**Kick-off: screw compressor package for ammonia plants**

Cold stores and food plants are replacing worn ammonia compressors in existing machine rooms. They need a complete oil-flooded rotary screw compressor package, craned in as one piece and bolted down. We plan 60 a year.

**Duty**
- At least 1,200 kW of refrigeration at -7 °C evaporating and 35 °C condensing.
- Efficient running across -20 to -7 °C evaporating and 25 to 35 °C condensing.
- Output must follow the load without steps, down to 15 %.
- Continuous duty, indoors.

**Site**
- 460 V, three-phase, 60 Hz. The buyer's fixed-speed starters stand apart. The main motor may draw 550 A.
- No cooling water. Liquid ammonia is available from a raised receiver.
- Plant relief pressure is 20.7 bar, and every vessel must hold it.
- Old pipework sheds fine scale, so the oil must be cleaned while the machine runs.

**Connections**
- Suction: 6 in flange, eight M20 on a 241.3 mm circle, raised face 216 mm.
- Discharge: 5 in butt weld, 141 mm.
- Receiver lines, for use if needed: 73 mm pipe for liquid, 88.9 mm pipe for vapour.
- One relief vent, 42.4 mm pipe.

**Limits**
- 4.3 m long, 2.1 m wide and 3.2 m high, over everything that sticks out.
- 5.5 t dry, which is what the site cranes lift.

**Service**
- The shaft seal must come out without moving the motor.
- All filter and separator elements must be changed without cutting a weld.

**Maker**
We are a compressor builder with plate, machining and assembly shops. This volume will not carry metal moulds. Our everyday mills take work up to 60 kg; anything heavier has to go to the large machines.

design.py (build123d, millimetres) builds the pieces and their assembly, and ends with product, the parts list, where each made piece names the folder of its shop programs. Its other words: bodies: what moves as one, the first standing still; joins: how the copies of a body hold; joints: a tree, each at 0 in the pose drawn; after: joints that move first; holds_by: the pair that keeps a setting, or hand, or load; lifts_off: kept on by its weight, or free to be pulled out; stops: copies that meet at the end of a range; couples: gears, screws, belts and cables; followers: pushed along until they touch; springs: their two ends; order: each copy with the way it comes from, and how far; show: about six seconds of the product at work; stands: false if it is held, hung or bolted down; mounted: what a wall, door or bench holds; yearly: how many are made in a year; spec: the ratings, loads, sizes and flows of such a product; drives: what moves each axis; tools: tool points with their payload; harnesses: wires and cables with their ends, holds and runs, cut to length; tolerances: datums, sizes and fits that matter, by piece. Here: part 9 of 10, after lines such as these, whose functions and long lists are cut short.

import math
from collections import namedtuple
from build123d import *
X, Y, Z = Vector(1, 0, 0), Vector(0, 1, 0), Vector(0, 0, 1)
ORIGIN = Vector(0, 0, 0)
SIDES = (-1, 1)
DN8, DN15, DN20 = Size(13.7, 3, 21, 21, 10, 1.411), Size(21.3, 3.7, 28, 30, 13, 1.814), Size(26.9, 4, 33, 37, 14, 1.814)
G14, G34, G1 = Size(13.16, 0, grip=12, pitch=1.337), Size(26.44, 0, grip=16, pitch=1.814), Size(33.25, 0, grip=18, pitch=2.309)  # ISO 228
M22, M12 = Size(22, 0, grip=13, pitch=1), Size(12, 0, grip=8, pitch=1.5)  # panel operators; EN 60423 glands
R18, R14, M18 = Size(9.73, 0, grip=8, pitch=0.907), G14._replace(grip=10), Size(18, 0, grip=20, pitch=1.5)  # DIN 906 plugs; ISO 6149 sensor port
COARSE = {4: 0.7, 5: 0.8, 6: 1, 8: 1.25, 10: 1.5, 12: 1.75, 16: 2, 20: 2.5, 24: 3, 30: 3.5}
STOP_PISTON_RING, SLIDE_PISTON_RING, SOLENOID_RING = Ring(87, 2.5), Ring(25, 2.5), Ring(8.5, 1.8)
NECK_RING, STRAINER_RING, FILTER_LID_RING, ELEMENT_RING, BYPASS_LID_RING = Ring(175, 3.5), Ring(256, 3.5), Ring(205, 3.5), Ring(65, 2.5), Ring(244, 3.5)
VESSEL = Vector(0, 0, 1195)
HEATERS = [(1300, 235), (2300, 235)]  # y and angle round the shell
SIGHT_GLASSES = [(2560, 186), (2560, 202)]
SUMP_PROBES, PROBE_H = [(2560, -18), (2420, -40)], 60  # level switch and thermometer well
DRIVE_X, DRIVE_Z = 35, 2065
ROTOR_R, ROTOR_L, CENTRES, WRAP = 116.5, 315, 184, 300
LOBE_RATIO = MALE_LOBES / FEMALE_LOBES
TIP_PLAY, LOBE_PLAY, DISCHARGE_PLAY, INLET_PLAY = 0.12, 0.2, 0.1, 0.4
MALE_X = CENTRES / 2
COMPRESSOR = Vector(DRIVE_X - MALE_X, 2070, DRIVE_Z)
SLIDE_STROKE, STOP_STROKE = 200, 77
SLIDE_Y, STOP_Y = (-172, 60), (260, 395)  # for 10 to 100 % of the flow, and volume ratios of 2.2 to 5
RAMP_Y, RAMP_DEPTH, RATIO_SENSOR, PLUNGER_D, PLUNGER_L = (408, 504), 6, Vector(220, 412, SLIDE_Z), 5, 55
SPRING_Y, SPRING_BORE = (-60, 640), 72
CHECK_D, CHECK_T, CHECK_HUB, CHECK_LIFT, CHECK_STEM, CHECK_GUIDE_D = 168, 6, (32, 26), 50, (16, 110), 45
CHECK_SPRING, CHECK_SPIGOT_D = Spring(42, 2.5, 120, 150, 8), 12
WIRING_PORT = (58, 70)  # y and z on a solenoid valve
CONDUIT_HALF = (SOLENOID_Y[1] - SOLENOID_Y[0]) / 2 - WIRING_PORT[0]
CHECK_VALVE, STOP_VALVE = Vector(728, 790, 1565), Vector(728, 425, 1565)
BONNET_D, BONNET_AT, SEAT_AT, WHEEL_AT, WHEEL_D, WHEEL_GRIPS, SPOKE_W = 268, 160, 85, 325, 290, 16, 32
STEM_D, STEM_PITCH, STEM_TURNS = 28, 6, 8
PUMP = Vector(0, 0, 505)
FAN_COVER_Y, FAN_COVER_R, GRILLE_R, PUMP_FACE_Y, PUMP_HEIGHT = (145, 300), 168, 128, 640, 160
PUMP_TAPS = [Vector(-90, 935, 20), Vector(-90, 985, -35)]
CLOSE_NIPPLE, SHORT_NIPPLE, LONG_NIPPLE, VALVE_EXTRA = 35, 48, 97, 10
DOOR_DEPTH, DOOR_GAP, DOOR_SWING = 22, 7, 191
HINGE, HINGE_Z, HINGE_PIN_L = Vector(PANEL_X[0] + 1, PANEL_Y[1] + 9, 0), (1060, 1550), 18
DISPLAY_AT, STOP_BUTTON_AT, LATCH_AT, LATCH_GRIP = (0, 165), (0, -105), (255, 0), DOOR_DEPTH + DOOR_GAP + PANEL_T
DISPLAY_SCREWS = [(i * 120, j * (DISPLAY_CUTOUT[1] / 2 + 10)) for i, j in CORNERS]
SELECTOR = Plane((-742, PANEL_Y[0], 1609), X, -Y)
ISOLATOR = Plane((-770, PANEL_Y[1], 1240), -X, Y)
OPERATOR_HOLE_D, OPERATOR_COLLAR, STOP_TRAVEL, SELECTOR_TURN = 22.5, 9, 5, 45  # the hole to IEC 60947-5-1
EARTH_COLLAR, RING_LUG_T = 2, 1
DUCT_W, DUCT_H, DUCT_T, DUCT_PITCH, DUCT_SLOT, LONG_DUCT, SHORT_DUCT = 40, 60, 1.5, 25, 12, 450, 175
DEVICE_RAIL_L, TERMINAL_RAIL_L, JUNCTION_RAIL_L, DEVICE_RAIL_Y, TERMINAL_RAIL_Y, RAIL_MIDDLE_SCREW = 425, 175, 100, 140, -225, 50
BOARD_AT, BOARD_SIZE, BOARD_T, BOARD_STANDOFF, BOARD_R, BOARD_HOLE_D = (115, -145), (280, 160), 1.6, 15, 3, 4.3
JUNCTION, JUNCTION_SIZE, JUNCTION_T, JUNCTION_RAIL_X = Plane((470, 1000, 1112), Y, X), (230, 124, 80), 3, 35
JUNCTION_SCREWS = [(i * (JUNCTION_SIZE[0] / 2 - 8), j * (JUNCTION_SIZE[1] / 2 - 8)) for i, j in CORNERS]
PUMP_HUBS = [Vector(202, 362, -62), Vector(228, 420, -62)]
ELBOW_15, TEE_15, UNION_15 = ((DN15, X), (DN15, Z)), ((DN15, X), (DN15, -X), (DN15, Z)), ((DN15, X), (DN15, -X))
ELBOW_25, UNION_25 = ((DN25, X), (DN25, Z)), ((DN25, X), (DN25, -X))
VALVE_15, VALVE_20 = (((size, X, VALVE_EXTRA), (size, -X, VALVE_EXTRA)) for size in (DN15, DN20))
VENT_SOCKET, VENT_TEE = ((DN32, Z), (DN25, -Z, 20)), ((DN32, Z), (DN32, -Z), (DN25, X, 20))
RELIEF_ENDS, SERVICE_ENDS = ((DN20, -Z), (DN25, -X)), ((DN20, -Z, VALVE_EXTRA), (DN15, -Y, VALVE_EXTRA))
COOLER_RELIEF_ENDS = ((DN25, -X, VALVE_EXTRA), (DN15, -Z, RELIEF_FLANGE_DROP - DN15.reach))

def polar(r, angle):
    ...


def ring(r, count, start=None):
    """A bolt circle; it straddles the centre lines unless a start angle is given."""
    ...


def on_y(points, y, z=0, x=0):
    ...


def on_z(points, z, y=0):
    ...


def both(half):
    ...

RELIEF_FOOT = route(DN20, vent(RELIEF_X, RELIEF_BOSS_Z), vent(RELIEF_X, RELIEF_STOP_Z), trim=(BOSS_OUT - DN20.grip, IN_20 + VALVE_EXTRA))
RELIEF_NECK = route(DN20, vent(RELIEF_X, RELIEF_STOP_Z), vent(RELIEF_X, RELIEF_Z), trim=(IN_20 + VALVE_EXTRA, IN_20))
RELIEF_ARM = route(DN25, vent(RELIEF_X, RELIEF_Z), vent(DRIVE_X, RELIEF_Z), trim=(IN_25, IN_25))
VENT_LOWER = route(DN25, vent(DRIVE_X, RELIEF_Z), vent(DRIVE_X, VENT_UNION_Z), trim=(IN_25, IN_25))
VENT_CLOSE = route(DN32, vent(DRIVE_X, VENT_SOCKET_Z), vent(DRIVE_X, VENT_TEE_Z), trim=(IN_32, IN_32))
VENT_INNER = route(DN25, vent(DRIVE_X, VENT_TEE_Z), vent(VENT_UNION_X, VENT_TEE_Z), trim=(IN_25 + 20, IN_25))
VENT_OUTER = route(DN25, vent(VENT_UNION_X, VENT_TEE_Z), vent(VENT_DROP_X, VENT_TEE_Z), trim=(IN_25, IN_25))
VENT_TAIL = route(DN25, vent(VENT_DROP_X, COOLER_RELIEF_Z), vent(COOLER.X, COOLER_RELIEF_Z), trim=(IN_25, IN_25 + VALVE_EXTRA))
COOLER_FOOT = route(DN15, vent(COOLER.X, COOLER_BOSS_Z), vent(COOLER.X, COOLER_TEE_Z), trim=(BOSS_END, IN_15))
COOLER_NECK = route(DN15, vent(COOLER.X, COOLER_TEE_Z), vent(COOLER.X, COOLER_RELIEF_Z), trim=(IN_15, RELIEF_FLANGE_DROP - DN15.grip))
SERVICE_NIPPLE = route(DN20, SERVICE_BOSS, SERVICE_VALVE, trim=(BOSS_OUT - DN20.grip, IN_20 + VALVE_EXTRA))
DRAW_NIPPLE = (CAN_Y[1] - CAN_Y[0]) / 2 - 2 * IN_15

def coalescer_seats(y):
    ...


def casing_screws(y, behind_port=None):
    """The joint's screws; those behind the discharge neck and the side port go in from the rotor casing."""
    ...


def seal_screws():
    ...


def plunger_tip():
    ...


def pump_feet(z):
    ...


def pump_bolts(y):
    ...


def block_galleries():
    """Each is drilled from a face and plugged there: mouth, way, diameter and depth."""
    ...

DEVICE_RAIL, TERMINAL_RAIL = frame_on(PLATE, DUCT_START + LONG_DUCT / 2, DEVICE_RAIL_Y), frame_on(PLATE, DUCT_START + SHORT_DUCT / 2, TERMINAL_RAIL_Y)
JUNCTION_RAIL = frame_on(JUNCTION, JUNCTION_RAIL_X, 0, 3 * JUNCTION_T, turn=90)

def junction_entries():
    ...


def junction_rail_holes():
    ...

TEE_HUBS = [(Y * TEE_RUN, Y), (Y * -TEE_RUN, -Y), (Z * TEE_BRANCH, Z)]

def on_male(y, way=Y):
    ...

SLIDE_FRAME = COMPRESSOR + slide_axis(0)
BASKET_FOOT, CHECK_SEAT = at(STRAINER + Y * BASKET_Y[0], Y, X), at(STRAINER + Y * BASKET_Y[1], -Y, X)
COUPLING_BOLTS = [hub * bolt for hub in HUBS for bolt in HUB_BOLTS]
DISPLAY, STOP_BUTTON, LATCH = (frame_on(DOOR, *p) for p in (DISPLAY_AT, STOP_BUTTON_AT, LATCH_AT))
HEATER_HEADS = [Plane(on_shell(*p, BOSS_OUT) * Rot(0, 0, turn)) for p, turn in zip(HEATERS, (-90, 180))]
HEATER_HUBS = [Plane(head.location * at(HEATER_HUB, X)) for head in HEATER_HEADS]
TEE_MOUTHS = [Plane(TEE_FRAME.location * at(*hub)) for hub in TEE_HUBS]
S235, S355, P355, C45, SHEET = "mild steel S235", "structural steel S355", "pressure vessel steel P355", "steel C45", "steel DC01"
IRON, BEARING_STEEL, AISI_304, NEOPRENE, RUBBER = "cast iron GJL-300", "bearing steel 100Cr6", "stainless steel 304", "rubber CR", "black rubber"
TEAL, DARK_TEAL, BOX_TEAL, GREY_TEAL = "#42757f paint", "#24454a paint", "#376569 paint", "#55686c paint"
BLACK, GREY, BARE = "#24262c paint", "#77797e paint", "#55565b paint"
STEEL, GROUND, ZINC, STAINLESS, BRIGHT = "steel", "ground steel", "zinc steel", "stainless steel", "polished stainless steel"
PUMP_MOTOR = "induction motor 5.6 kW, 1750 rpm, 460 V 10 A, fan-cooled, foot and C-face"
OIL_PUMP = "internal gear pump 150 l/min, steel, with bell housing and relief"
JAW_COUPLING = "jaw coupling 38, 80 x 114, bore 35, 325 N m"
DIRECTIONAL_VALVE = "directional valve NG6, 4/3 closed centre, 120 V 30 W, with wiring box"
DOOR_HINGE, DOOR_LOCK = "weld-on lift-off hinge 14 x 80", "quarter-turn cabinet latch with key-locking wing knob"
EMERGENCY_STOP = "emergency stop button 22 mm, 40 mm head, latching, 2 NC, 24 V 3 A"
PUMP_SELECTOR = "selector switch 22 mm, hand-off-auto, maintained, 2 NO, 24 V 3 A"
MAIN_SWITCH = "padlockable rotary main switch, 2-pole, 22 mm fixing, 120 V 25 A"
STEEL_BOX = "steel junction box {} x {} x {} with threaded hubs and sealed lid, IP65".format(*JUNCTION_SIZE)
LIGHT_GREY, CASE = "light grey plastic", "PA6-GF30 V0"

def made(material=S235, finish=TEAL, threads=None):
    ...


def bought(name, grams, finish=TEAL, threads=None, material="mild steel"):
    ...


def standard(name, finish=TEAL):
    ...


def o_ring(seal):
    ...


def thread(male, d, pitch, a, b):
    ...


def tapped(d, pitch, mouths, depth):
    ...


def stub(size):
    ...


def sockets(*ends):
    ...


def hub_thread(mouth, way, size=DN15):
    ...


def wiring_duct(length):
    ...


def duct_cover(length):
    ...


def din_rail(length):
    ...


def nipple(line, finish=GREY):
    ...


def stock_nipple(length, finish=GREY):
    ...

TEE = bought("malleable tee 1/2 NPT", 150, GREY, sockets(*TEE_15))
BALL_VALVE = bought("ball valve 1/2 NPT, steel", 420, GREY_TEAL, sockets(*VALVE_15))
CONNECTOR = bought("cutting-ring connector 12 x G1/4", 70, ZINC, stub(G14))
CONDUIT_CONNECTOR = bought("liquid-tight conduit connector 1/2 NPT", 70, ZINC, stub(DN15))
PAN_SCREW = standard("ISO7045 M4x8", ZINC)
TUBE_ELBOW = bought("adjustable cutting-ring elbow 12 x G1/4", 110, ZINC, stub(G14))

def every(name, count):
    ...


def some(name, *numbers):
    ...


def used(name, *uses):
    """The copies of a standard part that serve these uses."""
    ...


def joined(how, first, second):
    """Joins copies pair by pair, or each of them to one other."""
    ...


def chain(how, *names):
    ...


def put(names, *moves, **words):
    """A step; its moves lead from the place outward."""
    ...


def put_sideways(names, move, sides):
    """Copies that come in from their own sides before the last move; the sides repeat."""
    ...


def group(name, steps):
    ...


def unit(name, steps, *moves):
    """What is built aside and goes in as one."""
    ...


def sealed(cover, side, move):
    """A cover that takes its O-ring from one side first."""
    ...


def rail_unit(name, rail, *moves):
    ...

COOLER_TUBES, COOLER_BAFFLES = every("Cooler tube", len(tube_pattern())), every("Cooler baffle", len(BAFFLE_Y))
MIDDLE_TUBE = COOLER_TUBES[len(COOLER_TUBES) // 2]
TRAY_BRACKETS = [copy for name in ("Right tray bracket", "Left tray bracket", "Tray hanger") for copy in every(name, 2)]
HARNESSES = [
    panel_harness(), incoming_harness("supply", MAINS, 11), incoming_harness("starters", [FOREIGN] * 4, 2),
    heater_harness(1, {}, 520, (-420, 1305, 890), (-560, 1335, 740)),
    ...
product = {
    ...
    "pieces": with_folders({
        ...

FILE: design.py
        "Service nipple": nipple(SERVICE_NIPPLE),
        "Service valve": bought("angle stop valve 3/4 x 1/2 NPT, steel", 950, "#2f4560 paint", sockets(*SERVICE_ENDS)),
        "Discharge gauge": bought("ammonia pressure gauge 63, 25 bar, bottom entry 1/2 NPT", 260, BRIGHT, stub(DN15)),
        "Relief foot nipple": nipple(RELIEF_FOOT, TEAL),
        "Relief stop valve": bought("seal-cap stop valve 3/4 NPT, steel", 900, TEAL, sockets(*VALVE_20)),
        "Relief neck nipple": nipple(RELIEF_NECK),
        "Relief valve": bought("ammonia relief valve 3/4 x 1 NPT, 20.7 bar", 1700, GREY, sockets(*RELIEF_ENDS)),
        "Relief arm nipple": nipple(RELIEF_ARM),
        "Vent elbow": bought("malleable elbow 1 NPT", 330, GREY, sockets(*ELBOW_25)),
        "Union nipple": nipple(VENT_LOWER),
        "Vent union": bought("malleable union 1 NPT", 520, GREY, sockets(*UNION_25)),
        "Vent socket": bought("malleable coupling 1 1/4 NPT, bushed to 1", 560, GREY, sockets(*VENT_SOCKET)),
        "Vent close nipple": nipple(VENT_CLOSE),
        "Vent tee": bought("malleable tee 1 1/4 NPT, branch bushed to 1", 850, GREY, sockets(*VENT_TEE)),
        "Vent stack": made(P355, GREY),
        "Vent inner nipple": nipple(VENT_INNER),
        "Vent outer nipple": nipple(VENT_OUTER),
        "Vent drop": made(P355, GREY),
        "Vent tail nipple": nipple(VENT_TAIL),
        "Cooler relief boss": made(S355),
        "Cooler foot nipple": nipple(COOLER_FOOT),
        "Cooler neck nipple": nipple(COOLER_NECK),
        "Cooler relief valve": bought("ammonia relief valve 1/2 flanged x 1 NPT, 20.7 bar", 4500, "#2f5573 paint", sockets(*COOLER_RELIEF_ENDS)),
        "Charge valve": {**BALL_VALVE, "finish": TEAL},
        # Drains and instruments
        "Drain long nipple": stock_nipple(LONG_NIPPLE, DARK_TEAL),
        "Drain short nipple": stock_nipple(SHORT_NIPPLE, DARK_TEAL),
        "Drain tee": {**TEE, "finish": DARK_TEAL},
        "Drain elbow": bought("malleable elbow 1/2 NPT", 110, GREY, sockets(*ELBOW_15)),
        "Drain valve": bought("seal-cap stop valve 1/2 NPT, steel", 650, DARK_TEAL, sockets(*VALVE_15)),
        "Drain plug": bought("hexagon plug 1/2 NPT", 60, DARK_TEAL, stub(DN15)),
        "Gauge manifold": made(S355),
        "Pressure switch": bought("high-pressure cut-out switch G1/4, opens at 18.5 bar, 24 V 2 A", 220, STAINLESS, stub(G14)),
        "Suction transmitter": bought("pressure transmitter G1/4, 0 to 14 bar absolute, 24 V, 1 to 5 V", 220, BLACK, stub(G14)),
        "Pressure transmitter": bought("pressure transmitter G1/4, 0 to 35 bar, 24 V, 1 to 5 V", 220, STAINLESS, stub(G14)),
        # Oil pump, lines and main filter
        "Pump base": made(finish=BARE),
        "Pump motor": bought(PUMP_MOTOR, 88000, GREY_TEAL, tapped(12, 1.75, pump_feet(-PUMP_HEIGHT), Z * 20) + tapped(12, 1.75, pump_bolts(PUMP_FACE_Y), Y * -24) + hub_thread(PUMP_HUBS[0], Z, DN20) + hub_thread(PUMP_HUBS[1], Z), "cast iron"),
        "Fan cover": bought(PUMP_MOTOR, 4000),
        "Pump motor shaft": bought(PUMP_MOTOR, 3200, STEEL),
        "Oil pump": bought(OIL_PUMP, 38000, TEAL, tapped(G14.d, G14.pitch, PUMP_TAPS, X * 16)),
        "Oil pump shaft": bought(OIL_PUMP, 1300, STEEL),
        "Pump key": bought("parallel key DIN6885 A 10 x 8 x 36", 21, STEEL),
        "Jaw hub": bought(JAW_COUPLING, 1550, STEEL),
        "Jaw spider": bought(JAW_COUPLING, 58, "red plastic", material="polyurethane rubber"),
        "Pump bolt": standard("ISO4017 M12x35"),
        "Oil strainer": bought("oil strainer 2 in, butt weld, 100 mesh", 9000),
        "Suction pipe": made(P355),
        "Pump pipe": made(P355),
        "Weld tee": bought("forged tee 2 in, weld ends", 1600),
        "Hot oil pipe": made(P355),
        "Mixer pipe": made(P355),
        "Mixing valve": bought("thermostatic three-way valve 2 in, 54 C, weld ends", 6000),
        "Cool oil pipe": made(P355),
        "Filter pipe": made(P355),
        "Filter bracket": made(),
        "Filter shell": made(P355),
        "Filter floor": made(P355),
        "Filter ring": made(P355),
        "Filter element": bought("oil filter element 155 x 600, 15 micron", 3000, "white", material="cellulose"),
        "Filter lid": made(P355),
        "Filter lid O-ring": o_ring(FILTER_LID_RING),
        "Element O-ring": o_ring(ELEMENT_RING),
        "Filter bolt": standard("ISO4017 M16x45"),
        "Vent cock": bought("angle vent valve G1/4", 260, TEAL, stub(G14)),
        "Oil header": made(S355),
        "Injection riser": made(P355),
        "Injection valve": bought("angle regulating valve 3/4 in with seal cap", 2600),
        "Injection tube": made(),
        "Injection connector": bought("cutting-ring connector 22 x G3/4", 190, TEAL, stub(G34)),
        "Outlet feed tube": made(),
        "Seal feed tube": made(),
        "Supply tube": made(),
        "Inlet feed tube": made(),
        "Return tube": made(),
        "Return connector": bought("cutting-ring connector 12 x 1/2 NPT", 90, ZINC, stub(DN15)),
        # Hydraulics
        "Block bracket": made(),
        "Valve block": made(S355),
        "Taper plug": bought("taper socket plug DIN 906 R1/8", 4, TEAL, stub(R18)),
        "Tube connector": CONNECTOR,
        "Solenoid valve": bought(DIRECTIONAL_VALVE, 2100, BLACK, [t for i in SIDES for t in tapped(DN15.d, DN15.pitch, [Vector(0, i * WIRING_PORT[0], WIRING_PORT[1])], Y * -16 * i)]),
        "Solenoid lid": bought(DIRECTIONAL_VALVE, 100, BLACK),
        "Solenoid O-ring": o_ring(SOLENOID_RING),
        "Solenoid screw": standard("ISO4762 M5x50", ZINC),
        "Conduit body": bought("conduit tee body 1/2 NPT with unions", 450, ZINC, [thread(True, DN15.d, DN15.pitch, way * CONDUIT_HALF, way * (CONDUIT_HALF + DN15.grip)) for way in both(Y)]),
        "Tube elbow": TUBE_ELBOW,
        "Unload tube": made(),
        "Load tube": made(),
        "Load riser": made(),
        "Ratio up tube": made(),
        "Ratio down tube": made(),
        "Tube tee": bought("cutting-ring tee 12", 150, TEAL),
        "Bleed lower tube": made(),
        "Bleed union": bought("cutting-ring union 12", 100, STAINLESS),
        "Bleed upper tube": made(AISI_304, STAINLESS),
        # Bypass filters
        "Stand rail": made(finish=GREY),
        "Rail tie": made(finish=GREY),
        "Rail leg": made(finish=GREY),
        "Stand foot": made(finish=BLACK),
        "Crush tube": made(finish=BLACK),
        "Stand spine": made(finish=BLACK),
        "Stand post": made(finish=BLACK),
        "Stand plate": made(finish=BLACK),
        "Stand channel": made(finish=GREY),
        "Stand washer": standard("ISO7089 M12", ZINC),
        "Stand bolt": standard("ISO4017 M12x70", ZINC),
        "Bypass can": made(P355, BLACK),
        "Bypass floor": made(P355, BLACK),
        "Bypass ring": made(P355, BLACK),
        "Bypass element": bought("depth filter element 112 x 575, 1 micron", 2200, "white", material="cellulose"),
        "Bypass lid": made(P355, BLACK),
        "Bypass lid O-ring": o_ring(BYPASS_LID_RING),
        "Lid handle": made(finish=BLACK),
        "Lid bolt": standard("ISO4017 M12x35", ZINC),
        "Band bracket": made(AISI_304, BRIGHT),
        "Band strap": made(AISI_304, BRIGHT),
        "Band bolt": standard("ISO4017 M8x25", ZINC),
        "Band shim": standard("ISO7089 M8", ZINC),
        "Band nut": standard("ISO7040 M8", ZINC),
        "Feed nipple": stock_nipple(LONG_NIPPLE),
        "Pipe tee": TEE,
        "Short nipple": stock_nipple(SHORT_NIPPLE),
        "Close nipple": stock_nipple(CLOSE_NIPPLE),
        "Draw valve": BALL_VALVE,
        "Can link": made(P355, GREY),
        "Draw nipple": stock_nipple(DRAW_NIPPLE),
        "Draw union": bought("malleable union 1/2 NPT", 230, GREY, sockets(*UNION_15)),
        "Gauge socket": bought("malleable coupling 1/2 NPT", 80, GREY, sockets(*UNION_15)),
        "Feed gauge": bought("pressure gauge 63, 25 bar, back entry 1/2 NPT", 260, BRIGHT, stub(DN15)),
        "Draw gauge": bought("pressure gauge 63, 25 bar, bottom entry 1/2 NPT", 260, BRIGHT, stub(DN15)),
        "Feed pipe": made(P355, GREY),
        "Draw pipe": made(P355, GREY),
        "Tube adapter": bought("cutting-ring connector 12 x 1/2 NPT female", 130, ZINC, sockets((DN15, -Z))),
        "Feed tube": made(finish=GREY),
        "Draw tube": made(finish=GREY),
        # Control panel
        "Panel bracket": made(),
        "Panel post": made(),
        "Panel rail": made(finish="#7a2e2a paint"),
        "Panel box": made(SHEET, BOX_TEAL),
        "Panel roof": made(SHEET, BOX_TEAL),
        "Panel floor": made(SHEET, BOX_TEAL),
        "Panel door": made(SHEET, BOX_TEAL),
        "Door gasket": made("foam", "black rubber"),
        "Hinge pin half": bought(DOOR_HINGE + ", male leaf", 80, BOX_TEAL),
        "Hinge cap half": bought(DOOR_HINGE + ", female leaf", 60, BOX_TEAL),
        "Latch housing": bought(DOOR_LOCK, 45, "chrome", stub(M22), "zinc"),
        "Latch spindle": bought(DOOR_LOCK, 55, "chrome", tapped(5, 0.8, [Z * -(LATCH_GRIP + 2.8)], Z * 13), "zinc"),
        "Latch cam": bought("latch cam 36, square 8", 17, ZINC),
        "Display": bought("operator display with keypad, RS-485, 24 V 12 W", 1800, "dark grey plastic", tapped(5, 0.8, on_z(DISPLAY_SCREWS, 0), Z * 10), "ABS"),
        "Door screw": standard("ISO4762 M5x10", ZINC),
        "Stop collar": bought(EMERGENCY_STOP, 16, "yellow plastic", stub(M22), "PA6"),
        "Stop button": bought(EMERGENCY_STOP, 14, "red plastic", material="PA6"),
        "Stop contacts": bought(EMERGENCY_STOP, 28, "grey plastic", material=CASE),
        "Selector collar": bought(PUMP_SELECTOR, 14, "black plastic", stub(M22), "PA6"),
        "Selector knob": bought(PUMP_SELECTOR, 12, "black plastic", material="PA6"),
        "Selector switch": bought(PUMP_SELECTOR, 28, "grey plastic", material=CASE),
        "Isolator collar": bought(MAIN_SWITCH, 30, "yellow plastic", stub(M22), "PA6"),
        "Isolator knob": bought(MAIN_SWITCH, 20, "red plastic", material="PA6"),
        "Isolator": bought(MAIN_SWITCH, 110, "grey plastic", material=CASE),
        "Panel nut": bought("hex lock nut M22x1, 26 across flats, 2.5 high", 4.7, "nickel", tapped(M22.d, M22.pitch, [ORIGIN], Z * 2.5), "brass"),
        "Earth stud": bought("earthing weld stud M6 x 14 with contact collar", 5, "nickel", [thread(True, 6, 1, Z * EARTH_COLLAR, Z * 14)]),
        "Earth nut": bought("serrated flange nut M6, class 8, zinc plated, DIN 6923", 3.8, ZINC, tapped(6, COARSE[6], [ORIGIN], Z * 6)),
        "Tie mount": bought("self-adhesive tie mount 28 x 28", 2, "white plastic", material="PA6"),
        "Plate standoff": made(finish=BOX_TEAL),
        "Mounting plate": made("galvanised steel DX51D", ZINC),
        "Plate bolt": bought("hex flange bolt M8 x 16, class 8.8, zinc plated, DIN 6921", 15.9, ZINC, [thread(True, 8, COARSE[8], Z * -2.5, Z * -16)]),
        "Side duct": wiring_duct(LONG_DUCT),
        "Long duct": wiring_duct(LONG_DUCT),
        "Short duct": wiring_duct(SHORT_DUCT),
        "Long duct cover": duct_cover(LONG_DUCT),
        "Short duct cover": duct_cover(SHORT_DUCT),
        "Pan screw": PAN_SCREW,
        "Device rail": din_rail(DEVICE_RAIL_L),
        "Terminal rail": din_rail(TERMINAL_RAIL_L),
        "Junction rail": din_rail(JUNCTION_RAIL_L),
        "Heater breaker": bought("circuit breaker 1-pole C13, 120 V 13 A", 110, LIGHT_GREY, material=CASE),
        "Control breaker": bought("circuit breaker 1-pole C4, 120 V 4 A", 110, LIGHT_GREY, material=CASE),
        "Contactor": bought("contactor 3-pole 9 A, 20 A resistive, coil 24 V DC 3 W", 220, "dark grey plastic", material=CASE),
        "Safety relay": bought("safety relay, two channels, 24 V DC 2 W, contacts 6 A", 180, "yellow plastic", material=CASE),
        "Power supply": bought("rail power supply 24 V 5 A 120 W, input 120 V", 432, LIGHT_GREY, material=CASE),
        "Terminal": bought("rail terminal 4 mm2 32 A, grey", 8.7, LIGHT_GREY, material=CASE),
        "Earth terminal": bought("earthing rail terminal 4 mm2, its foot bonded to the rail", 18, "green plastic", material=CASE),
        "End stop": bought("screw-clamp end clip for DIN rail, 9.5 wide", 14, "grey plastic", material=CASE),
        "Board standoff": bought("male-female hexagon standoff M4 x 15 + 8, 7 across flats, steel", 5, ZINC, [thread(True, 4, 0.7, ORIGIN, Z * -8), *tapped(4, 0.7, [Z * BOARD_STANDOFF], Z * -8)]),
        "Controller board": made("FR4", "green plastic"),
        "Control connector": CONDUIT_CONNECTOR,
        "Conduit nut": bought("conduit lock nut 1/2 NPT", 8, ZINC, tapped(DN15.d, DN15.pitch, [ORIGIN], Z * 4)),
        "Gland": bought("EMC cable gland M12x1.5, for 3 to 6.5", 20, STAINLESS, stub(M12), AISI_304),
        "Gland nut": bought("EMC lock nut M12x1.5", 2, STAINLESS, tapped(M12.d, M12.pitch, [ORIGIN], Z * 3), AISI_304),
        # Junction box, conduit fittings and cable trays
        "Junction bracket": made(),
        "Junction box": bought(STEEL_BOX, 2200, TEAL, [*(t for size, mouth, way in junction_entries() for t in hub_thread(mouth, way, size)),
                                                       *tapped(6, 1, on_z(JUNCTION_SCREWS, JUNCTION_SIZE[2]), Z * -14), *tapped(4, 0.7, junction_rail_holes(), Z * -8)]),
        "Junction lid": bought(STEEL_BOX, 660),
        "Power connector": bought("liquid-tight conduit connector 3/4 NPT", 130, ZINC, stub(DN20)),
        "Control elbow": bought("liquid-tight conduit elbow 1/2 NPT", 190, ZINC, stub(DN15)),
        "Conduit tee": bought("steel conduit tee body 1/2 NPT", 400, DARK_TEAL, [t for mouth, way in TEE_HUBS for t in hub_thread(mouth, -way)]),
        "Tee bracket": made(),
        "Cable tray": made(SHEET),
        "Right tray bracket": made(),
        "Left tray bracket": made(),
        "Tray hanger": made(),
        "Cable riser": made(),
        "Tie lug": made(),
        "Tie bridge": made(),
    }),
    "bodies": {
        "frame": every("Skid beam", 2),
        "drive line": ["Male rotor-1", "Motor rotor-1", "Coupling spacer-1", "Balance piston-1", "Balance piston nut-1", "Balance key-1", "Shaft seal head-1", *every("Seal set screw", 3),
                       *every("Drive key", 2), *every("Hub set screw", 2), *every("Coupling hub", 2), *every("Disc pack", 2),
                       *every("Coupling bolt", 12), *used("Hex nut", "coupling"), "Inlet bearing inner-1", "Outlet bearing inner-1", "Thrust bearing inner-1", "Inner spacer-1", *some("Rotor lock nut", 1, 3)],
        "female rotor": ["Female rotor-1", "Inlet bearing inner-2", "Outlet bearing inner-2", "Thrust bearing inner-2", "Inner spacer-2", *some("Rotor lock nut", 2, 4)],
        "slide valve": ["Slide valve-1", "Slide rod-1", "Slide piston-1", "Slide piston seal-1", "Slide piston O-ring-1", "Sensor magnet-1", *every("Rod nut", 2)],
        "slide stop": ["Slide stop-1", "Rod seal-3", "Stop piston-1", "Stop piston seal-1", "Stop piston O-ring-1", "Stop piston screw-1", "Unloader spring-1"],
        "ratio plunger": ["Ratio sensor plunger-1"],
        "check plate": ["Check plate-1", "Check stem-1"],
        "pump shaft": ["Pump motor shaft-1", "Oil pump shaft-1", "Jaw spider-1", *every("Jaw hub", 2), *every("Pump key", 2)],
        "valve stem": ["Stop valve stem-1", "Handwheel-1", "Handwheel washer-1", "Handwheel nut-1"],
        "door": ["Panel door-1", "Door gasket-1", "Display-1", "Stop collar-1", "Stop contacts-1", "Latch housing-1", "Earth stud-2", "Earth nut-2", "Tie mount-3",
                 *every("Hinge cap half", 2), *used("Door screw", "display"), *some("Panel nut", 1, 2)],
        "latch": ["Latch spindle-1", "Latch cam-1", "Door screw-5"],
        "stop button": ["Stop button-1"],
        "selector": ["Selector knob-1"],
        "isolator": ["Isolator knob-1"],
    },
    "joins": [
        # Separator: submerged-arc seams; MIG fillets on nozzles and supports
        *joined("weld", ["Front head-1", "Rear head-1", "Separator bulkhead-1", "Gas inlet pipe-1", "Gas outlet nozzle-1", "Suction pipe-1", "Lifting saddle-1", "Rear saddle-1", "Filter bracket-1",
                         "Junction bracket-1", "Cooler hanger-1", *every("Sump boss", 6), *some("Drain boss", 1, 2, 3), *every("Leg web", 4), "Pedestal plate-1", "Lifting plate-1", *every("Panel bracket", 2), *every("Block bracket", 2)], "Separator shell-1"),
        ["Manway ring-1", "Front head-1", "weld"],
        *joined("weld", every("Relief boss", 2), ["Front head-1", "Rear head-1"]),
        *joined("weld", every("Manway lug", 2) * 2, ["Manway cover-1", "Manway grip-1"]),
        ["Manway gasket-1", "Manway cover-1", "glue"],
        *joined("weld", every("Coalescer spigot", 6), ["Separator bulkhead-1"] * 3 + every("Coalescer retainer", 3)),
        *joined("glue", every("Coalescer gasket", 6), every("Coalescer", 3) * 2),
        *chain("weld", "Gas inlet flange-1", "Gas inlet pipe-1", "Weld elbow-1"),
        *joined("weld", every("Leg flange", 4), every("Leg web", 4)),
        *joined("weld", every("Leg gusset", 4), every("Leg flange", 4)),
        *(join for plate in ("Leg web", "Leg flange", "Leg gusset") for join in joined("weld", every(plate, 4), every("Foot plate", 4))),
        *joined("weld", ["Lifting saddle-1", "Rear saddle-1", *every("Platform skirt", 2), *every("Motor pad", 4), *every("Jack lug", 4)], "Motor platform-1"),
        *(join for top in every("Pedestal top", 2) for join in joined("weld", ["Pedestal plate-1", "Lifting plate-1"], top)),
        *chain("weld", "Gas outlet nozzle-1", "Weld elbow-2", "Discharge spool-1", "Check valve-1", "Stop valve body-1", "Discharge reducer-1", "Discharge riser-1"),
        # Cooler: tubes are TIG-welded to the tubesheets, baffles tacked to the middle tube
        *chain("weld", "Leg gusset-1", "Cooler bracket-1", "Cooler shelf-1"),
        *joined("weld", ["Cooler bracket-1", "Cooler hanger-1", "Cooler band-1", "Cooler oil nozzle-1", "Hot oil pipe-1", "Drain boss-4", *every("Tubesheet", 2)], "Cooler shell-1"),
        *(join for sheet in every("Tubesheet", 2) for join in joined("weld", COOLER_TUBES, sheet)),
        *joined("weld", COOLER_BAFFLES, MIDDLE_TUBE),
        *chain("weld", "Tubesheet-1", "Cooler front head-1", "Liquid nozzle-1", "Liquid reducer-1", "Liquid stub-1"),
        *chain("weld", "Tubesheet-2", "Cooler rear head-1", "Vapour nozzle-1"),
        ["Cooler relief boss-1", "Cooler front head-1", "weld"],
        # Oil lines: TIG butt welds. At the pump they lie on its companion flanges, from which it unbolts
        ["Pump base-1", "Skid beam-1", "weld"],
        *chain("weld", "Suction pipe-1", "Oil strainer-1", "Oil pump-1", "Pump pipe-1", "Weld tee-1", "Hot oil pipe-1"),
        *chain("weld", "Weld tee-1", "Mixer pipe-1", "Mixing valve-1", "Cool oil pipe-1", "Reducing elbow-1", "Cooler oil nozzle-1"),
        *chain("weld", "Mixing valve-1", "Filter pipe-1", "Filter floor-1", "Filter shell-1", "Oil header-1", "Injection riser-1", "Injection valve-1"),
        *joined("weld", ["Filter ring-1", "Filter bracket-1"], "Filter shell-1"),
        ["Filter element-1", "Filter floor-1", "rests"],  # it stands between two spigots with O-rings, 2 short of the lid
        # Each crimp is a cutting ring under a union nut, and can be undone
        *chain("crimp", "Injection valve-1", "Injection tube-1", "Injection connector-1"),
        *chain("crimp", "Tube connector-10", "Outlet feed tube-1", "Tube connector-6"),
        *chain("crimp", "Tube elbow-7", "Seal feed tube-1", "Tube connector-12"),
        *chain("crimp", "Tube connector-11", "Supply tube-1", "Tube connector-5"),
        *chain("crimp", "Tube elbow-4", "Inlet feed tube-1", "Tube connector-7"),
        *chain("crimp", "Return connector-1", "Return tube-1", "Tube connector-8"),
        *chain("crimp", "Tube elbow-1", "Unload tube-1", "Tube connector-1"),
        *chain("crimp", "Tube connector-9", "Load riser-1", "Tube tee-1", "Load tube-1", "Tube connector-2"),
        *chain("crimp", "Tube elbow-2", "Ratio up tube-1", "Tube connector-3"),
        *chain("crimp", "Tube elbow-3", "Ratio down tube-1", "Tube connector-4"),
        *chain("crimp", "Tube tee-1", "Bleed lower tube-1", "Bleed union-1", "Bleed upper tube-1", "Bleed valve-1"),
        *chain("crimp", "Tube elbow-5", "Feed tube-1", "Tube adapter-1"),
        *chain("crimp", "Tube elbow-6", "Draw tube-1", "Tube adapter-2"),
        *joined("press", every("Jaw hub", 2), ["Pump motor shaft-1", "Oil pump shaft-1"]),  # a close fit with a key and the hub's own set screw
        # Compressor and drive: inner rings and coupling hubs are warmed and shrunk on, not pressed
        *(join for bearing in ("Inlet", "Outlet", "Thrust") for join in joined("press", every(bearing + " bearing inner", 2), ["Male rotor-1", "Female rotor-1"])),
        *joined("press", every("Casing dowel", 6), ["Rotor casing-1"] * 2 + ["Outlet casing-1"]),
        *joined("press", every("Coupling hub", 2), ["Motor rotor-1", "Male rotor-1"]),
        ["Bulkhead circlip-1", "Unloader cylinder-1", "snap"],
        ["Shaft seal seat-1", "Seal housing-1", "press"],  # the seat's own O-ring grips and seals it
        # Radial seals are stretched or folded into their grooves, and sit tight on the floors
        *([f"{name} O-ring-1", f"{seat}-1", "press"] for name, seat in [("Guide sleeve", "Guide sleeve"), ("Bulkhead", "Cylinder bulkhead"), ("Cylinder cover", "Cylinder cover"), ("Stop piston", "Slide stop")]),
        *joined("press", ["Guide sleeve seal-1", *every("Element O-ring", 2)], ["Guide sleeve-1", "Filter floor-1", "Filter lid-1"]),
        ["Sensor magnet-1", "Slide rod-1", "glue"],
        *joined("weld", some("Guard nut", 3, 4, 7, 8, 1, 2, 5, 6), every("Coupling guard", 2)),
        *joined("weld", ["Strainer neck-1", "Suction flange-1", "Strainer ring-1", "Strainer stub-1"], "Strainer body-1"),
        *joined("weld", ["Neck flange-1", "Gauge boss-1"], "Strainer neck-1"),
        *joined("weld", ["Check guide-1", "Check plate-1", "Strainer gauze-1"], ["Strainer cover-1", "Check stem-1", "Strainer basket-1"]),
        # Bypass filters and panel: MIG fillets
        *joined("weld", every("Stand rail", 2), "Skid beam-1"),
        *joined("weld", ["Rail leg-1", *every("Stand rail", 2)], "Rail tie-1"),
        *joined("weld", every("Stand post", 2), every("Stand foot", 2)),
        *joined("weld", every("Stand foot", 2), "Stand spine-1"),
        *joined("weld", every("Crush tube", 4), every("Stand foot", 2)),
        *joined("weld", every("Stand post", 2), "Stand plate-1"),
        *joined("weld", every("Stand post", 2), "Stand channel-1"),
        *joined("weld", every("Bypass floor", 2), every("Bypass can", 2)),
        *joined("weld", every("Bypass ring", 2), every("Bypass can", 2)),
        *joined("weld", every("Lid handle", 4), every("Bypass lid", 2)),
        *joined("clamp", every("Band strap", 4), every("Bypass can", 2)),  # strap and vee bracket are the two halves of each clamp
        *joined("weld", every("Panel post", 2), every("Panel bracket", 2)),
        *joined("weld", every("Panel post", 2), "Panel rail-1"),
        *joined("weld", ["Panel roof-1", "Panel floor-1", "Earth stud-1", *every("Panel post", 2), *every("Plate standoff", 4), *every("Hinge pin half", 2)], "Panel box-1"),
        *joined("weld", ["Earth stud-2", *every("Hinge cap half", 2)], "Panel door-1"),
        *joined("glue", [*every("Tie mount", 3), "Door gasket-1"], ["Panel box-1", "Panel door-1"]),
        *joined("snap", [*every("Long duct cover", 3), "Short duct cover-1"], [*every("Long duct", 2), "Side duct-1", "Short duct-1"]),
        *joined("clamp", every("End stop", 10), ["Device rail-1"] * 5 + ["Terminal rail-1"] * 2 + ["Junction rail-1"] * 3),
        # Junction box and cable ways: MIG fillets
        *joined("weld", ["Junction box-1", "Conduit tee-1", "Cable riser-1"], ["Junction bracket-1", "Tee bracket-1", "Pedestal top-1"]),
        *joined("weld", ["Tee bracket-1", "Tie lug-1", *TRAY_BRACKETS], "Separator shell-1"),
        *joined("weld", TRAY_BRACKETS, every("Cable tray", 3)),
        *joined("weld", every("Tie bridge", 2), "Panel post-2"),
    ],
    "joints": [
        {"name": "male rotor", "type": "hinge", "on": "frame", "moves": "drive line", "at": list(COMPRESSOR + X * MALE_X), "axis": [0, 1, 0]},
        {"name": "female rotor", "type": "hinge", "on": "frame", "moves": "female rotor", "at": list(COMPRESSOR - X * MALE_X), "axis": [0, 1, 0]},
        {"name": "capacity", "type": "slide", "on": "frame", "moves": "slide valve", "at": list(SLIDE_FRAME), "axis": [0, 1, 0], "range": [0, SLIDE_STROKE]},
        {"name": "volume ratio", "type": "slide", "on": "frame", "moves": "slide stop", "at": list(SLIDE_FRAME + Y * STOP_Y[1]), "axis": [0, -1, 0], "range": [0, STOP_STROKE]},
        {"name": "ratio sensor", "type": "slide", "on": "frame", "moves": "ratio plunger", "at": list(COMPRESSOR + RATIO_SENSOR + X * plunger_tip()), "axis": [-1, 0, 0], "range": [-1, RAMP_DEPTH]},
        {"name": "suction check", "type": "slide", "on": "frame", "moves": "check plate", "at": list(CHECK_SEAT.position), "axis": [0, -1, 0], "range": [0, CHECK_LIFT], "holds_by": "load"},
        {"name": "oil pump", "type": "hinge", "on": "frame", "moves": "pump shaft", "at": list(PUMP + Y * PUMP_FACE_Y), "axis": [0, 1, 0]},
        {"name": "stop valve", "type": "screw", "on": "frame", "moves": "valve stem", "at": list(STOP_VALVE - Y * BONNET_AT), "axis": [0, -1, 0], "pitch": STEM_PITCH, "range": [0, 360 * STEM_TURNS]},
        {"name": "door", "type": "hinge", "on": "frame", "moves": "door", "at": list(HINGE + Z * HINGE_Z[0]), "axis": [0, 0, -1], "range": [0, DOOR_SWING], "after": {"latch": 90}, "holds_by": "hand", "lifts_off": True},
        {"name": "latch", "type": "hinge", "on": "door", "moves": "latch", "at": list(LATCH.origin), "axis": [1, 0, 0], "range": [0, 90], "holds_by": ["Latch housing-1", "Latch spindle-1"]},
        {"name": "stop button", "type": "slide", "on": "door", "moves": "stop button", "at": list(STOP_BUTTON.origin), "axis": [1, 0, 0], "range": [0, STOP_TRAVEL], "holds_by": ["Stop collar-1", "Stop button-1"]},
        {"name": "selector", "type": "hinge", "on": "frame", "moves": "selector", "at": list(SELECTOR.origin), "axis": [0, 1, 0], "range": list(both(SELECTOR_TURN)), "holds_by": ["Selector collar-1", "Selector knob-1"]},
        {"name": "isolator", "type": "hinge", "on": "frame", "moves": "isolator", "at": list(ISOLATOR.origin), "axis": [0, 1, 0], "range": [0, 90], "holds_by": ["Isolator collar-1", "Isolator knob-1"]},
    ],
    "stops": [
        {"joint": "capacity", "at": 0, "between": ["Slide piston-1", "Cylinder bulkhead-1"]},
        {"joint": "capacity", "at": SLIDE_STROKE, "between": ["Slide valve-1", "Slide stop-1"]},
        {"joint": "volume ratio", "at": 0, "between": ["Stop piston-1", "Cylinder bulkhead-1"]},
        {"joint": "volume ratio", "at": STOP_STROKE, "between": ["Stop piston-1", "Guide sleeve-1"]},
        {"joint": "ratio sensor", "at": -1, "between": ["Ratio sensor plunger-1", "Ratio sensor-1"]},
        {"joint": "ratio sensor", "at": RAMP_DEPTH, "between": ["Ratio sensor plunger-1", "Ratio sensor-1"]},
        {"joint": "suction check", "at": 0, "between": ["Check plate-1", "Suction flange-1"]},
        {"joint": "suction check", "at": CHECK_LIFT, "between": ["Check stem-1", "Check guide-1"]},
        {"joint": "stop valve", "at": 0, "between": ["Stop valve stem-1", "Stop valve body-1"]},
        {"joint": "stop valve", "at": 360 * STEM_TURNS, "between": ["Stop valve stem-1", "Stop valve bonnet-1"]},
    ],
    "couples": [{"follows": "female rotor", "drive": "male rotor", "ratio": -LOBE_RATIO, "between": ["Female rotor-1", "Male rotor-1"]}],
    "followers": [{"joint": "ratio sensor", "between": ["Ratio sensor plunger-1", "Slide stop-1"], "toward": 1}],
    "springs": [
        {"copy": "Unloader spring-1", "from": ["slide valve", list(SLIDE_FRAME + Y * SPRING_Y[0])], "to": ["slide stop", list(SLIDE_FRAME + Y * SPRING_Y[1])]},
        {"copy": "Check spring-1", "from": ["check plate", list(CHECK_SEAT.position - Y * CHECK_T)], "to": ["frame", list(CHECK_SEAT.position - Y * (CHECK_T + CHECK_SPRING.fitted))]},
    ],
    "drives": [
        {"joint": "male rotor", "by": ["Motor frame-1", "Motor rotor-1"], "rated": 900, "peak": 1800, "speed": 3570 * 6, "brake": False},
        {"joint": "oil pump", "by": ["Pump motor-1", "Pump motor shaft-1"], "rated": 30, "peak": 70, "speed": 1750 * 6, "brake": False},
        # The pistons work on 10 bar of oil over suction, 15 at most. Oil only unloads the slide valve; discharge gas loads it as the oil is let out
        {"joint": "capacity", "by": ["Unloader cylinder-1", "Slide piston-1"], "rated": 27000, "peak": 40000, "speed": 10, "brake": False},
        {"joint": "volume ratio", "by": ["Unloader cylinder-1", "Stop piston-1"], "rated": 22000, "peak": 33000, "speed": 5, "brake": False},
    ],
    "tools": [{"on": "Slide valve-1", "at": list(SLIDE_FRAME + (0, SLIDE_Y[0], 70)), "payload_kg": 0}],
    # At a trial assembly each pair is lined up on mandrels in its bores and bolted; its dowel holes are then reamed through both, and the set is match-marked
    "tolerances": {"together": [["Rotor casing", "Inlet casing"], ["Rotor casing", "Outlet casing"], ["Outlet casing", "Outlet cover"]]},

    "stands": False,  # it is bolted down
    "mounted": every("Skid beam", 2),
    # Supplies, from starters and a lighting board that stand apart; each harness is named in brackets
    #   460 V 490 A: main motor, six leads for a wye-delta starter (Motor leads); K1 calls the starter (Starters), whose transducer reports the current to J6 (Motor current)
    #   460 V 10 A: pump motor, through the junction box (Pump feed, Pump power); K2 calls its starter (Starters), and the selector lies in K2's coil at J3 (Panel)
    #   120 V 11 A, fused at 15 A (Supply), through isolator Q0 to three breakers (Panel):
    #     F1 13 A and contactor K3: two sump heaters of 4.2 A, each with its own thermostat and cut-out (Heater 1, Heater 2)
    #     F2 4 A and the board's relays at J5: four slide solenoids of 0.25 A (Solenoids)
    #     F3 4 A: supply G1
    #   24 V 1.6 A, from G1: safety relay K0, and the board with the coils of K1 to K3 at J4 and the display at J2 (Panel)
    #     J7 oil pressure (Oil pressure); J8 to J12 suction and discharge pressure, suction and oil temperature, oil level (Sensors); J15 both slides (Slides)
    # The stop button opens both channels of K0, which feeds K1 through the high-pressure cut-out at J13, and K2 through the pump motor's thermostat at J14 (Sensors, Pump thermostat)
    "harnesses": HARNESSES,
    "order": [
        # Separator
        group("separator", [
            put("Separator shell-1"), *unit("separator bulkhead", [put("Separator bulkhead-1"), put(some("Coalescer spigot", 1, 2, 3), Y * -30)], Y * -900),
            put("Gas inlet pipe-1", Z * 100), put("Weld elbow-1", Z * -5, Y * 1400), put("Gas inlet flange-1", Z * 50),
            put("Gas outlet nozzle-1", X * 100),
            *(put(f"Sump boss-{k + 1}", on_y([polar(60, angle)], 0)[0]) for k, (_, angle) in enumerate(HEATERS + SIGHT_GLASSES + SUMP_PROBES)),
            put(some("Drain boss", 1, 2), Z * -60), put("Drain boss-3", X * 60), put("Rear head-1", Y * 100), put("Relief boss-2", Z * 100),
            *unit("front head", [put("Front head-1"), put("Manway ring-1", Y * -150), put("Relief boss-1", Z * 100)], Y * -100),
            put(every("Leg web", 4), Z * -200), put(every("Leg flange", 4), Z * -700), put(every("Leg gusset", 4), Z * -700), put(every("Foot plate", 4), Z * -50),
            put("Cooler bracket-1", X * 300), put("Cooler shelf-1", X * 350), put(["Cooler hanger-1", "Junction bracket-1", "Tee bracket-1", *every("Right tray bracket", 2)], X * 300),
            put(["Lifting saddle-1", "Rear saddle-1", "Pedestal plate-1", "Lifting plate-1", *every("Block bracket", 2)], Z * 400), put(every("Pedestal top", 2), Z * 50),
            *unit("platform", [put("Motor platform-1"), put(every("Platform skirt", 2), Z * -50), put(every("Motor pad", 4), Z * 50), put(every("Jack lug", 4), Z * 100)], Z * 150),
            put(["Filter bracket-1", "Tie lug-1", *every("Panel bracket", 2), *every("Left tray bracket", 2)], X * -300), put(every("Tray hanger", 2), Z * -100),
            *unit("valve block", [put("Valve block-1"), *(put(f"Taper plug-{k}", way * -30) for k, (_, way, *_) in enumerate(block_galleries(), 1))], Z * 100), put(used("Plate bolt", "valve block"), Z * -25, X * -300),
            put(["Drain long nipple-1", "Drain short nipple-1"], Z * -30), put("Drain tee-1", Z * -30),
        ]),
        put(every("Skid beam", 2)), put("Pump base-1", Z * 100), put(every("Stand rail", 2), Z * 100),
        *unit("rail leg", [put("Rail tie-1"), put("Rail leg-1", Z * -50)], Y * -150),
        put("@separator", Z * 200), *put_sideways(used("Foot washer", "separator"), Z * 20, both(X * 300)),
        *put_sideways(every("Foot bolt", 8), Z * 70, both(X * 300)), put(used("Foot nut", "separator"), Z * -40),
        # Discharge line
        put("Weld elbow-2", X * 100), put("Discharge spool-1", Z * 100), put("Check valve-1", Z * 100),
        put(["Stop valve body-1", "Stop valve bonnet-1", "Stop valve stem-1", "Handwheel-1"], Y * -100),
        put("Handwheel washer-1", Y * -30), put("Handwheel nut-1", Y * -30),
        *put_sideways(every("Bonnet bolt", 8), Y * -50, on_y(ring(100, 8, 0), 0)), put("Discharge reducer-1", Z * 100), put("Discharge riser-1", Z * 100),
        # Cooler
        *unit("cooler", [
            put(MIDDLE_TUBE), put(COOLER_BAFFLES, Y * 1700), put("Tubesheet-1", Y * -60),
            put([tube for tube in COOLER_TUBES if tube != MIDDLE_TUBE], Y * 2000), put("Cooler shell-1", Y * 2000), put("Cooler band-1", Y * 1400), put("Tubesheet-2", Y * 60),
            put("Cooler front head-1", Y * -60), put("Cooler rear head-1", Y * 60), put("Liquid nozzle-1", Y * -100), put("Liquid reducer-1", Y * -60), put("Liquid stub-1", Y * -60),
            put("Vapour nozzle-1", Y * 100), put(["Cooler relief boss-1", "Cooler oil nozzle-1"], Z * 100), put("Reducing elbow-1", Z * 60), put("Drain boss-4", Z * -60),
        ], X * 400),
        # Pump, oil lines and main filter; a jaw hub goes on each shaft before the two meet
        *unit("pump set", [
            put(["Pump motor-1", "Fan cover-1", "Pump motor shaft-1"]), put("Pump key-1", Z * 20, Y * 100), put(["Jaw spider-1", *every("Jaw hub", 2)], Y * 80),
            *unit("pump", [put(["Oil pump-1", "Oil pump shaft-1"]), put("Pump key-2", Z * 10, Y * -200)], Y * 180),
            *put_sideways(every("Pump bolt", 4), Y * 45, pump_bolts(0)), put(["Power connector-1", "Control elbow-1"], Z * -30),
            put(some("Tube elbow", 5, 6), X * -30), put(["Feed tube-1", "Draw tube-1"], Y * -15, X * -200),
        ], Z * 5, Y * -1300),
        put(used("Short bolt", "pump motor"), Z * -30), put("Oil strainer-1", Y * 60), put("Suction pipe-1", Z * -120), put("Pump pipe-1", X * 40), put("Hot oil pipe-1", (X + Z) * -60),
        put("Weld tee-1", Z * -150), put("Mixer pipe-1", Z * 40), put("Mixing valve-1", Z * 200, X * 100 + Z * 100), put("Cool oil pipe-1", Z * 5, Y * 320, Z * 300, X * 500),
        *unit("main filter", [put("Filter shell-1"), put("Filter floor-1", Z * -40), put("Filter ring-1", Z * 40), put("Oil header-1", Y * -100), put("Injection riser-1", X * 40)], X * -300),
        put([*used("Tube connector", "header"), *used("Tube connector", "block")], Z * 30), put("Tube elbow-4", X * 30), put("Supply tube-1", Z * 200),
        # Compressor
        group("compressor", [
            put("Rotor casing-1"), put(some("Casing dowel", 1, 2), Y * -50), put(some("Casing dowel", 3, 4), Y * 50), put(some("Eye bolt", 1, 2), Z * 50),
            *unit("slide valve", [put("Slide valve-1"), put("Slide rod-1", Y * 220), put("Rod nut-1", Y * -100), put("Sensor magnet-1", Y * 20)], Y * 530),
            put("Unloader spring-1", Y * 950), *unit("slide stop", [put("Slide stop-1"), put("Rod seal-3", Y * 30)], Y * 620),
            *(put(names, Y * way) for k, way in ((1, -240), (2, 600)) for names in (f"Guide block-{k}", some("Guide block screw", 2 * k - 1, 2 * k), f"Casing O-ring-{k}")),
            *unit("rotors", [put("Male rotor-1"), put("Female rotor-1", Y * 700, lead=-360 * (ROTOR_L - DISCHARGE_PLAY - INLET_PLAY) / (WRAP * LOBE_RATIO), at=list(COMPRESSOR - X * MALE_X))], Y * -700),
            put("Outlet casing-1", Y * -500), *put_sideways(used("Casing screw", "outlet"), Y * -65, casing_screws(0, False)), *put_sideways(used("Casing screw", "back"), Y * 65, casing_screws(0, True)),
            put("Inlet casing-1", Y * 570), *put_sideways(used("Casing screw", "inlet"), Y * 65, casing_screws(0)),
            *(put([f"Outlet bearing outer-{k}", f"Outlet bearing inner-{k}"], Y * -460) for k in (1, 2)), put(every("Inner spacer", 2), Y * -420), put(every("Outer spacer", 2), Y * -420),
            *(put([f"Thrust bearing outer-{k}", f"Thrust bearing inner-{k}"], Y * -400) for k in (1, 2)), put(some("Rotor lock nut", 1, 2), Y * -360),
            put(every("Thrust sleeve", 2), Y * -360), put([*every("Preload spring", 2), *some("Casing dowel", 5, 6)], Y * -240), *sealed("Outlet cover", Y, Y * -240), put(used("Cover screw", "outlet"), Y * -60),
            put(["Shaft seal head-1", "Shaft seal seat-1"], Y * -220),  # the seat is pushed into its housing first, and follows with it
            *(put(f"Seal set screw-{k}", (on_male(0) * screw).z_axis.direction * 20, Y * -220) for k, screw in enumerate(seal_screws(), 1)),
            *sealed("Seal housing", Y, Y * -220), put(every("Seal housing screw", 6), Y * -60),
            *(put([f"Inlet bearing outer-{k}", f"Inlet bearing inner-{k}"], Y * 140) for k in (1, 2)), put(some("Rotor lock nut", 3, 4), Y * 110),
            put("Balance key-1", Z * 8, Y * 80), put(["Balance sleeve-1", "Bearing sleeve-1", "Taper plug-10", "Gallery plug-3"], Y * 110), put("Balance piston-1", Y * 90), put("Balance piston nut-1", Y * 60),
            *unit("inlet cover", [put("Inlet cover-1"), put(every("Inlet cover O-ring", 2), Y * -30)], Y * 370),
            put([*used("Cover screw", "inlet"), *used("Short bolt", "jacking"), "Inlet cover plug-1"], Y * 60),
            *unit("guide sleeve", [put("Guide sleeve-1"), put("Guide sleeve O-ring-1", Y * -80), put("Guide sleeve seal-1", Y * 30)], Y * 450), put("Stop piston O-ring-1", Y * 220),
            *unit("stop piston", [put("Stop piston-1"), put("Stop piston seal-1", Y * 40)], Y * 230), put("Stop piston screw-1", X * 60),
            group("bulkhead", [put("Cylinder bulkhead-1"), put(["Bulkhead O-ring-1", "Rod seal-1"], Y * -30), put("Rod seal-2", Y * 30)]),
            *unit("cylinder", [put("Unloader cylinder-1"), put("@bulkhead", Y * -260), put("Bulkhead circlip-1", Y * -150), put("Cylinder O-ring-1", Y * -30)], Y * 330), put("Slide piston O-ring-1", Y * 290),
            *put_sideways([*every("Cylinder screw", 6), *every("Cylinder long screw", 6)], Y * 95, on_y(ring(200, 12), 0)),
            *unit("slide piston", [put("Slide piston-1"), put("Slide piston seal-1", Y * 40)], Y * 300), put("Rod nut-2", Y * 270),
            *sealed("Cylinder cover", -Y, Y * 40), put(used("Cover screw", "cylinder"), Y * 60), put("Slide sensor-1", Y * 280),
            *unit("side port", [put("Side port flange-1"), put("Side port O-ring-1", X * 30)], X * -60), put(["Ratio sensor-1", "Ratio sensor plunger-1"], X * 160),
            put(["Purge nipple-1", "Injection connector-1", "Tube connector-8", *some("Gallery plug", 1, 2)], X * -60), put(["Purge valve-1", *every("Side port screw", 4)], X * -60),
            put(some("Tube connector", 6, 9), Z * 30), put(["Tube connector-7", "Sensor conduit elbow-1"], Z * -30),
            put("Tube elbow-7", X * 30), put("Tube connector-12", Z * 30), put("Seal feed tube-1", Z * 30),
        ]),
        put("Port gasket-1", Z * 50), put("@compressor", Z * 200), put(some("Port bolt", 1, 2), Z * -60, Y * -40, X * 600), put(some("Port bolt", 3, 4), Z * -60, Y * 40, X * 600),
        *put_sideways(used("Heavy washer", "compressor"), Z * 20, both(X * 400)), *put_sideways(every("Compressor foot bolt", 4), Z * 70, both(X * 400)),
        # Motor and coupling
        put("Drive key-2", Z * 20), put("Coupling hub-2", Y * -110), put(every("Motor stud", 4), Z * 60), put(every("Motor shim", 4), Z * 110),
        put(["Motor frame-1", "Motor end cap-1", "Motor stator-1", "Motor terminal box-1", "Motor box extension-1", "Motor box cover-1", "Motor rotor-1", *every("Motor bracket", 2)], Z * 150),
        *put_sideways(used("Foot washer", "motor"), Z * 55, both(X * 400)), *put_sideways(used("Foot nut", "motor"), Z * 55, both(X * 400)),
        put("Eye bolt-3", Z * 50), put(some("Jack screw", 1, 3), X * -60), put(some("Jack screw", 2, 4), X * 60),
        put("Drive key-1", Z * 20), put("Coupling hub-1", Y * 110, Z * 200), put(every("Disc pack", 2), Z * 200), put("Coupling spacer-1", Z * 200),
        *(put(f"{name}-{k}", bolt.z_axis.direction * travel, Vector(bolt.position.X - DRIVE_X, 0, bolt.position.Z - DRIVE_Z), X * 600 if bolt.position.X > DRIVE_X else X * -600)
          for k, bolt in enumerate(COUPLING_BOLTS, 1) for name, travel in (("Coupling bolt", 50), ("Hex nut", -30))),
        put(every("Hub set screw", 2), Z * 60), put("Guard left side-1", X * -80, Z * 700),
        *unit("guard roof", [put("Coupling guard-1"), put(some("Guard nut", 3, 4, 7, 8), Z * -30)], Z * 60),
        *unit("guard floor", [put("Coupling guard-2"), put(some("Guard nut", 1, 2, 5, 6), Z * 30)], Z * -15, X * 400),
        put(some("Hex screw", 1, 2, 3, 4), X * -20), put("Guard right side-1", X * 80, Z * 700), put(every("Guard bolt", 4), Z * 30), put(some("Hex screw", 5, 6, 7, 8), X * 20),
        # Tubes, hydraulics and strainer
        put("Drain long nipple-3", X * -30), put("Drain valve-4", X * -30), put("Return connector-1", X * -30), put("Return tube-1", X * -500), put("Filter pipe-1", Z * -100),
        put("Outlet feed tube-1", Z * 12), put("Inlet feed tube-1", Z * -15, X * 35 + Y * 40, Z * 48, Y * 900),
        *unit("injection line", [put("Injection valve-1"), put("Injection tube-1", Y * 30)], X * -60),
        *unit("load line", [put("Tube tee-1"), put("Load tube-1", Y * 30), put("Load riser-1", Z * -30), put("Bleed lower tube-1", Y * -30)], Z * 60),
        *unit("unload line", [put("Unload tube-1"), put("Tube elbow-1", X * 30)], Z * 20, Y * 300),
        *unit("ratio up line", [put("Ratio up tube-1"), put("Tube elbow-2", X * 30)], Z * 30),
        *unit("ratio down line", [put("Ratio down tube-1"), put("Tube elbow-3", X * 30)], Z * 30),
        put("Bleed union-1", Z * 30), put("Bleed upper tube-1", Z * 30),
        put(every("Solenoid O-ring", 8), Z * 5, X * -200),
        *unit("solenoids", [put("Conduit body-1"), put("Solenoid valve-1", Y * -30), put("Solenoid valve-2", Y * 30)], Z * 5, X * -200), put(every("Solenoid screw", 8), Z * 110),
        *unit("strainer", [
            put("Strainer body-1"), put("Strainer neck-1", Z * -60), put("Neck flange-1", Z * -30), put("Gauge boss-1", Y * 40), put("Strainer stub-1", X * -40),
            put("Suction flange-1", Y * 40), put("Strainer ring-1", Y * -40),
            *unit("basket", [put("Strainer basket-1"), put("Strainer gauze-1", Y * -260)], Y * -280),
            *unit("check plate", [put("Check plate-1"), put("Check stem-1", Y * -20)], Y * -280), put("Check spring-1", Y * -280),
            *unit("strainer cover", [put("Strainer cover-1"), put(["Check guide-1", "Strainer O-ring-1"], Y * 30)], Y * -190), put(used("Filter bolt", "strainer"), Y * -60),
            put(["Bleed valve-1", "Screw plug-1"], X * -30), put("Suction thermometer-1", X * 90), put("Neck O-ring-1", Z * -30),
        ], Z * 100),
        *put_sideways(every("Neck screw", 8), Z * 52, on_z(ring(300, 8), 0)),
        # Coalescers go through the manway on their rods; its cover follows edge first, and is turned onto its seat
        *(step for k, seat in enumerate(coalescer_seats(0), 1) for step in unit(f"coalescer {k}", [
            put(f"Coalescer-{k}"), put(f"Coalescer gasket-{k}", Y * 30), put(f"Coalescer gasket-{k + 3}", Y * -30),
            *unit(f"retainer {k}", [put(f"Coalescer retainer-{k}"), put(f"Coalescer spigot-{k + 3}", Y * 30)], Y * -50),
            put(f"Coalescer rod-{k}", Y * -700), put(used("Hex nut", "coalescers")[k - 1], Y * -40),
        ], Y * -40, -seat, Y * -1200)),
        group("manway cover", [put("Manway cover-1"), put(every("Manway lug", 2), Y * -60), put("Manway grip-1", Y * -40), put("Manway gasket-1", Y * -100)]),
        put("@manway cover", Vector(-160, -120, 60), Y * -600, turn={"at": list(VESSEL + (360, 90, 30)), "axis": list(Vector(9, -7, -8).normalized()), "angle": 70}),
        # Manway, sump fittings, drains and instruments
        put(every("Manway stud", 2), Y * -60), put(every("Manway yoke", 2), Y * -130), put(used("Heavy washer", "manway"), Y * -60), put(every("Manway nut", 2), Y * -60),
        *(put(name, on_y([polar(300, angle)], 0)[0]) for name, (_, angle) in zip([*every("Sump heater", 2), *every("Sight glass", 2), "Level switch-1", "Oil thermometer-1"], HEATERS + SIGHT_GLASSES + SUMP_PROBES)),
        put("Screw plug-2", Z * -30), put(["Element O-ring-1", "Filter lid O-ring-1"], Z * 620), put("Filter element-1", Z * 620),
        *unit("filter lid", [put("Filter lid-1"), put("Element O-ring-2", Z * -30)], Z * 30), put(["Vent cock-1", *used("Filter bolt", "oil filter")], Z * 55),
        put("Gauge manifold-1", X * 40), put(["Pressure transmitter-1", "Pressure switch-1"], Z * 30), put("Suction transmitter-1", Y * 30), put("Pressure transmitter-2", Z * -30),
        put("Service nipple-1", Z * 30), put("Service valve-1", Z * 30), put("Discharge gauge-1", Y * -30, X * 400),
        put("Drain short nipple-3", Z * -30), put("Drain elbow-1", Z * -30), *(put(copy, Y * -30) for copy in ("Drain short nipple-2", "Drain valve-5", "Drain short nipple-4")), put("Drain long nipple-2", X * 30),
        *(put(f"{name}-{k + 1}", way * 30) for k, way in enumerate((X, -Y, -Z)) for name in ("Drain valve", "Drain plug")),
        # Cable ways and junction box
        put(["Cable tray-1", "Cable riser-1"], X * 300), put("Cable tray-2", X * -40, Z * 60, Y * 400, X * -400), put("Cable tray-3", X * -1100),
        put("Conduit tee-1", X * 100), *(put(copy, mouth.z_dir * 30, X * 300) for copy, mouth in zip(used("Control connector", "tee"), TEE_MOUTHS)),
        put("Control elbow-2", X * 30), *(put(copy, hub.z_dir * 20, head.z_dir * 120) for copy, hub, head in zip(used("Control connector", "heaters"), HEATER_HUBS, HEATER_HEADS)),
        put("Junction box-1", X * 20, Z * 300), *rail_unit("Junction rail", JUNCTION_RAIL, X * 80, Z * 300), put(used("Pan screw", "junction box"), X * 80, Z * 300),
        put(["Power connector-2", *used("Control connector", "junction box")], Z * -20, X * 80, Z * 400), put(["Power connector-3", "Gland-10"], Y * 30, Z * 300),
        # Panel
        put(every("Panel post", 2), X * -100), put("Panel rail-1", Z * 100), put(every("Tie bridge", 2), X * -100),
        group("mounting plate", [
            put("Mounting plate-1"), put(["Side duct-1", *every("Board standoff", 8)], X * -100), put(["Short duct-1", *every("Long duct", 2)], X * -100),
            *rail_unit("Device rail", DEVICE_RAIL, X * -140), *rail_unit("Terminal rail", TERMINAL_RAIL, X * -140), put("Controller board-1", X * -100),
            put(used("Pan screw", "ducts", "rails", "board"), X * -140),
        ]),
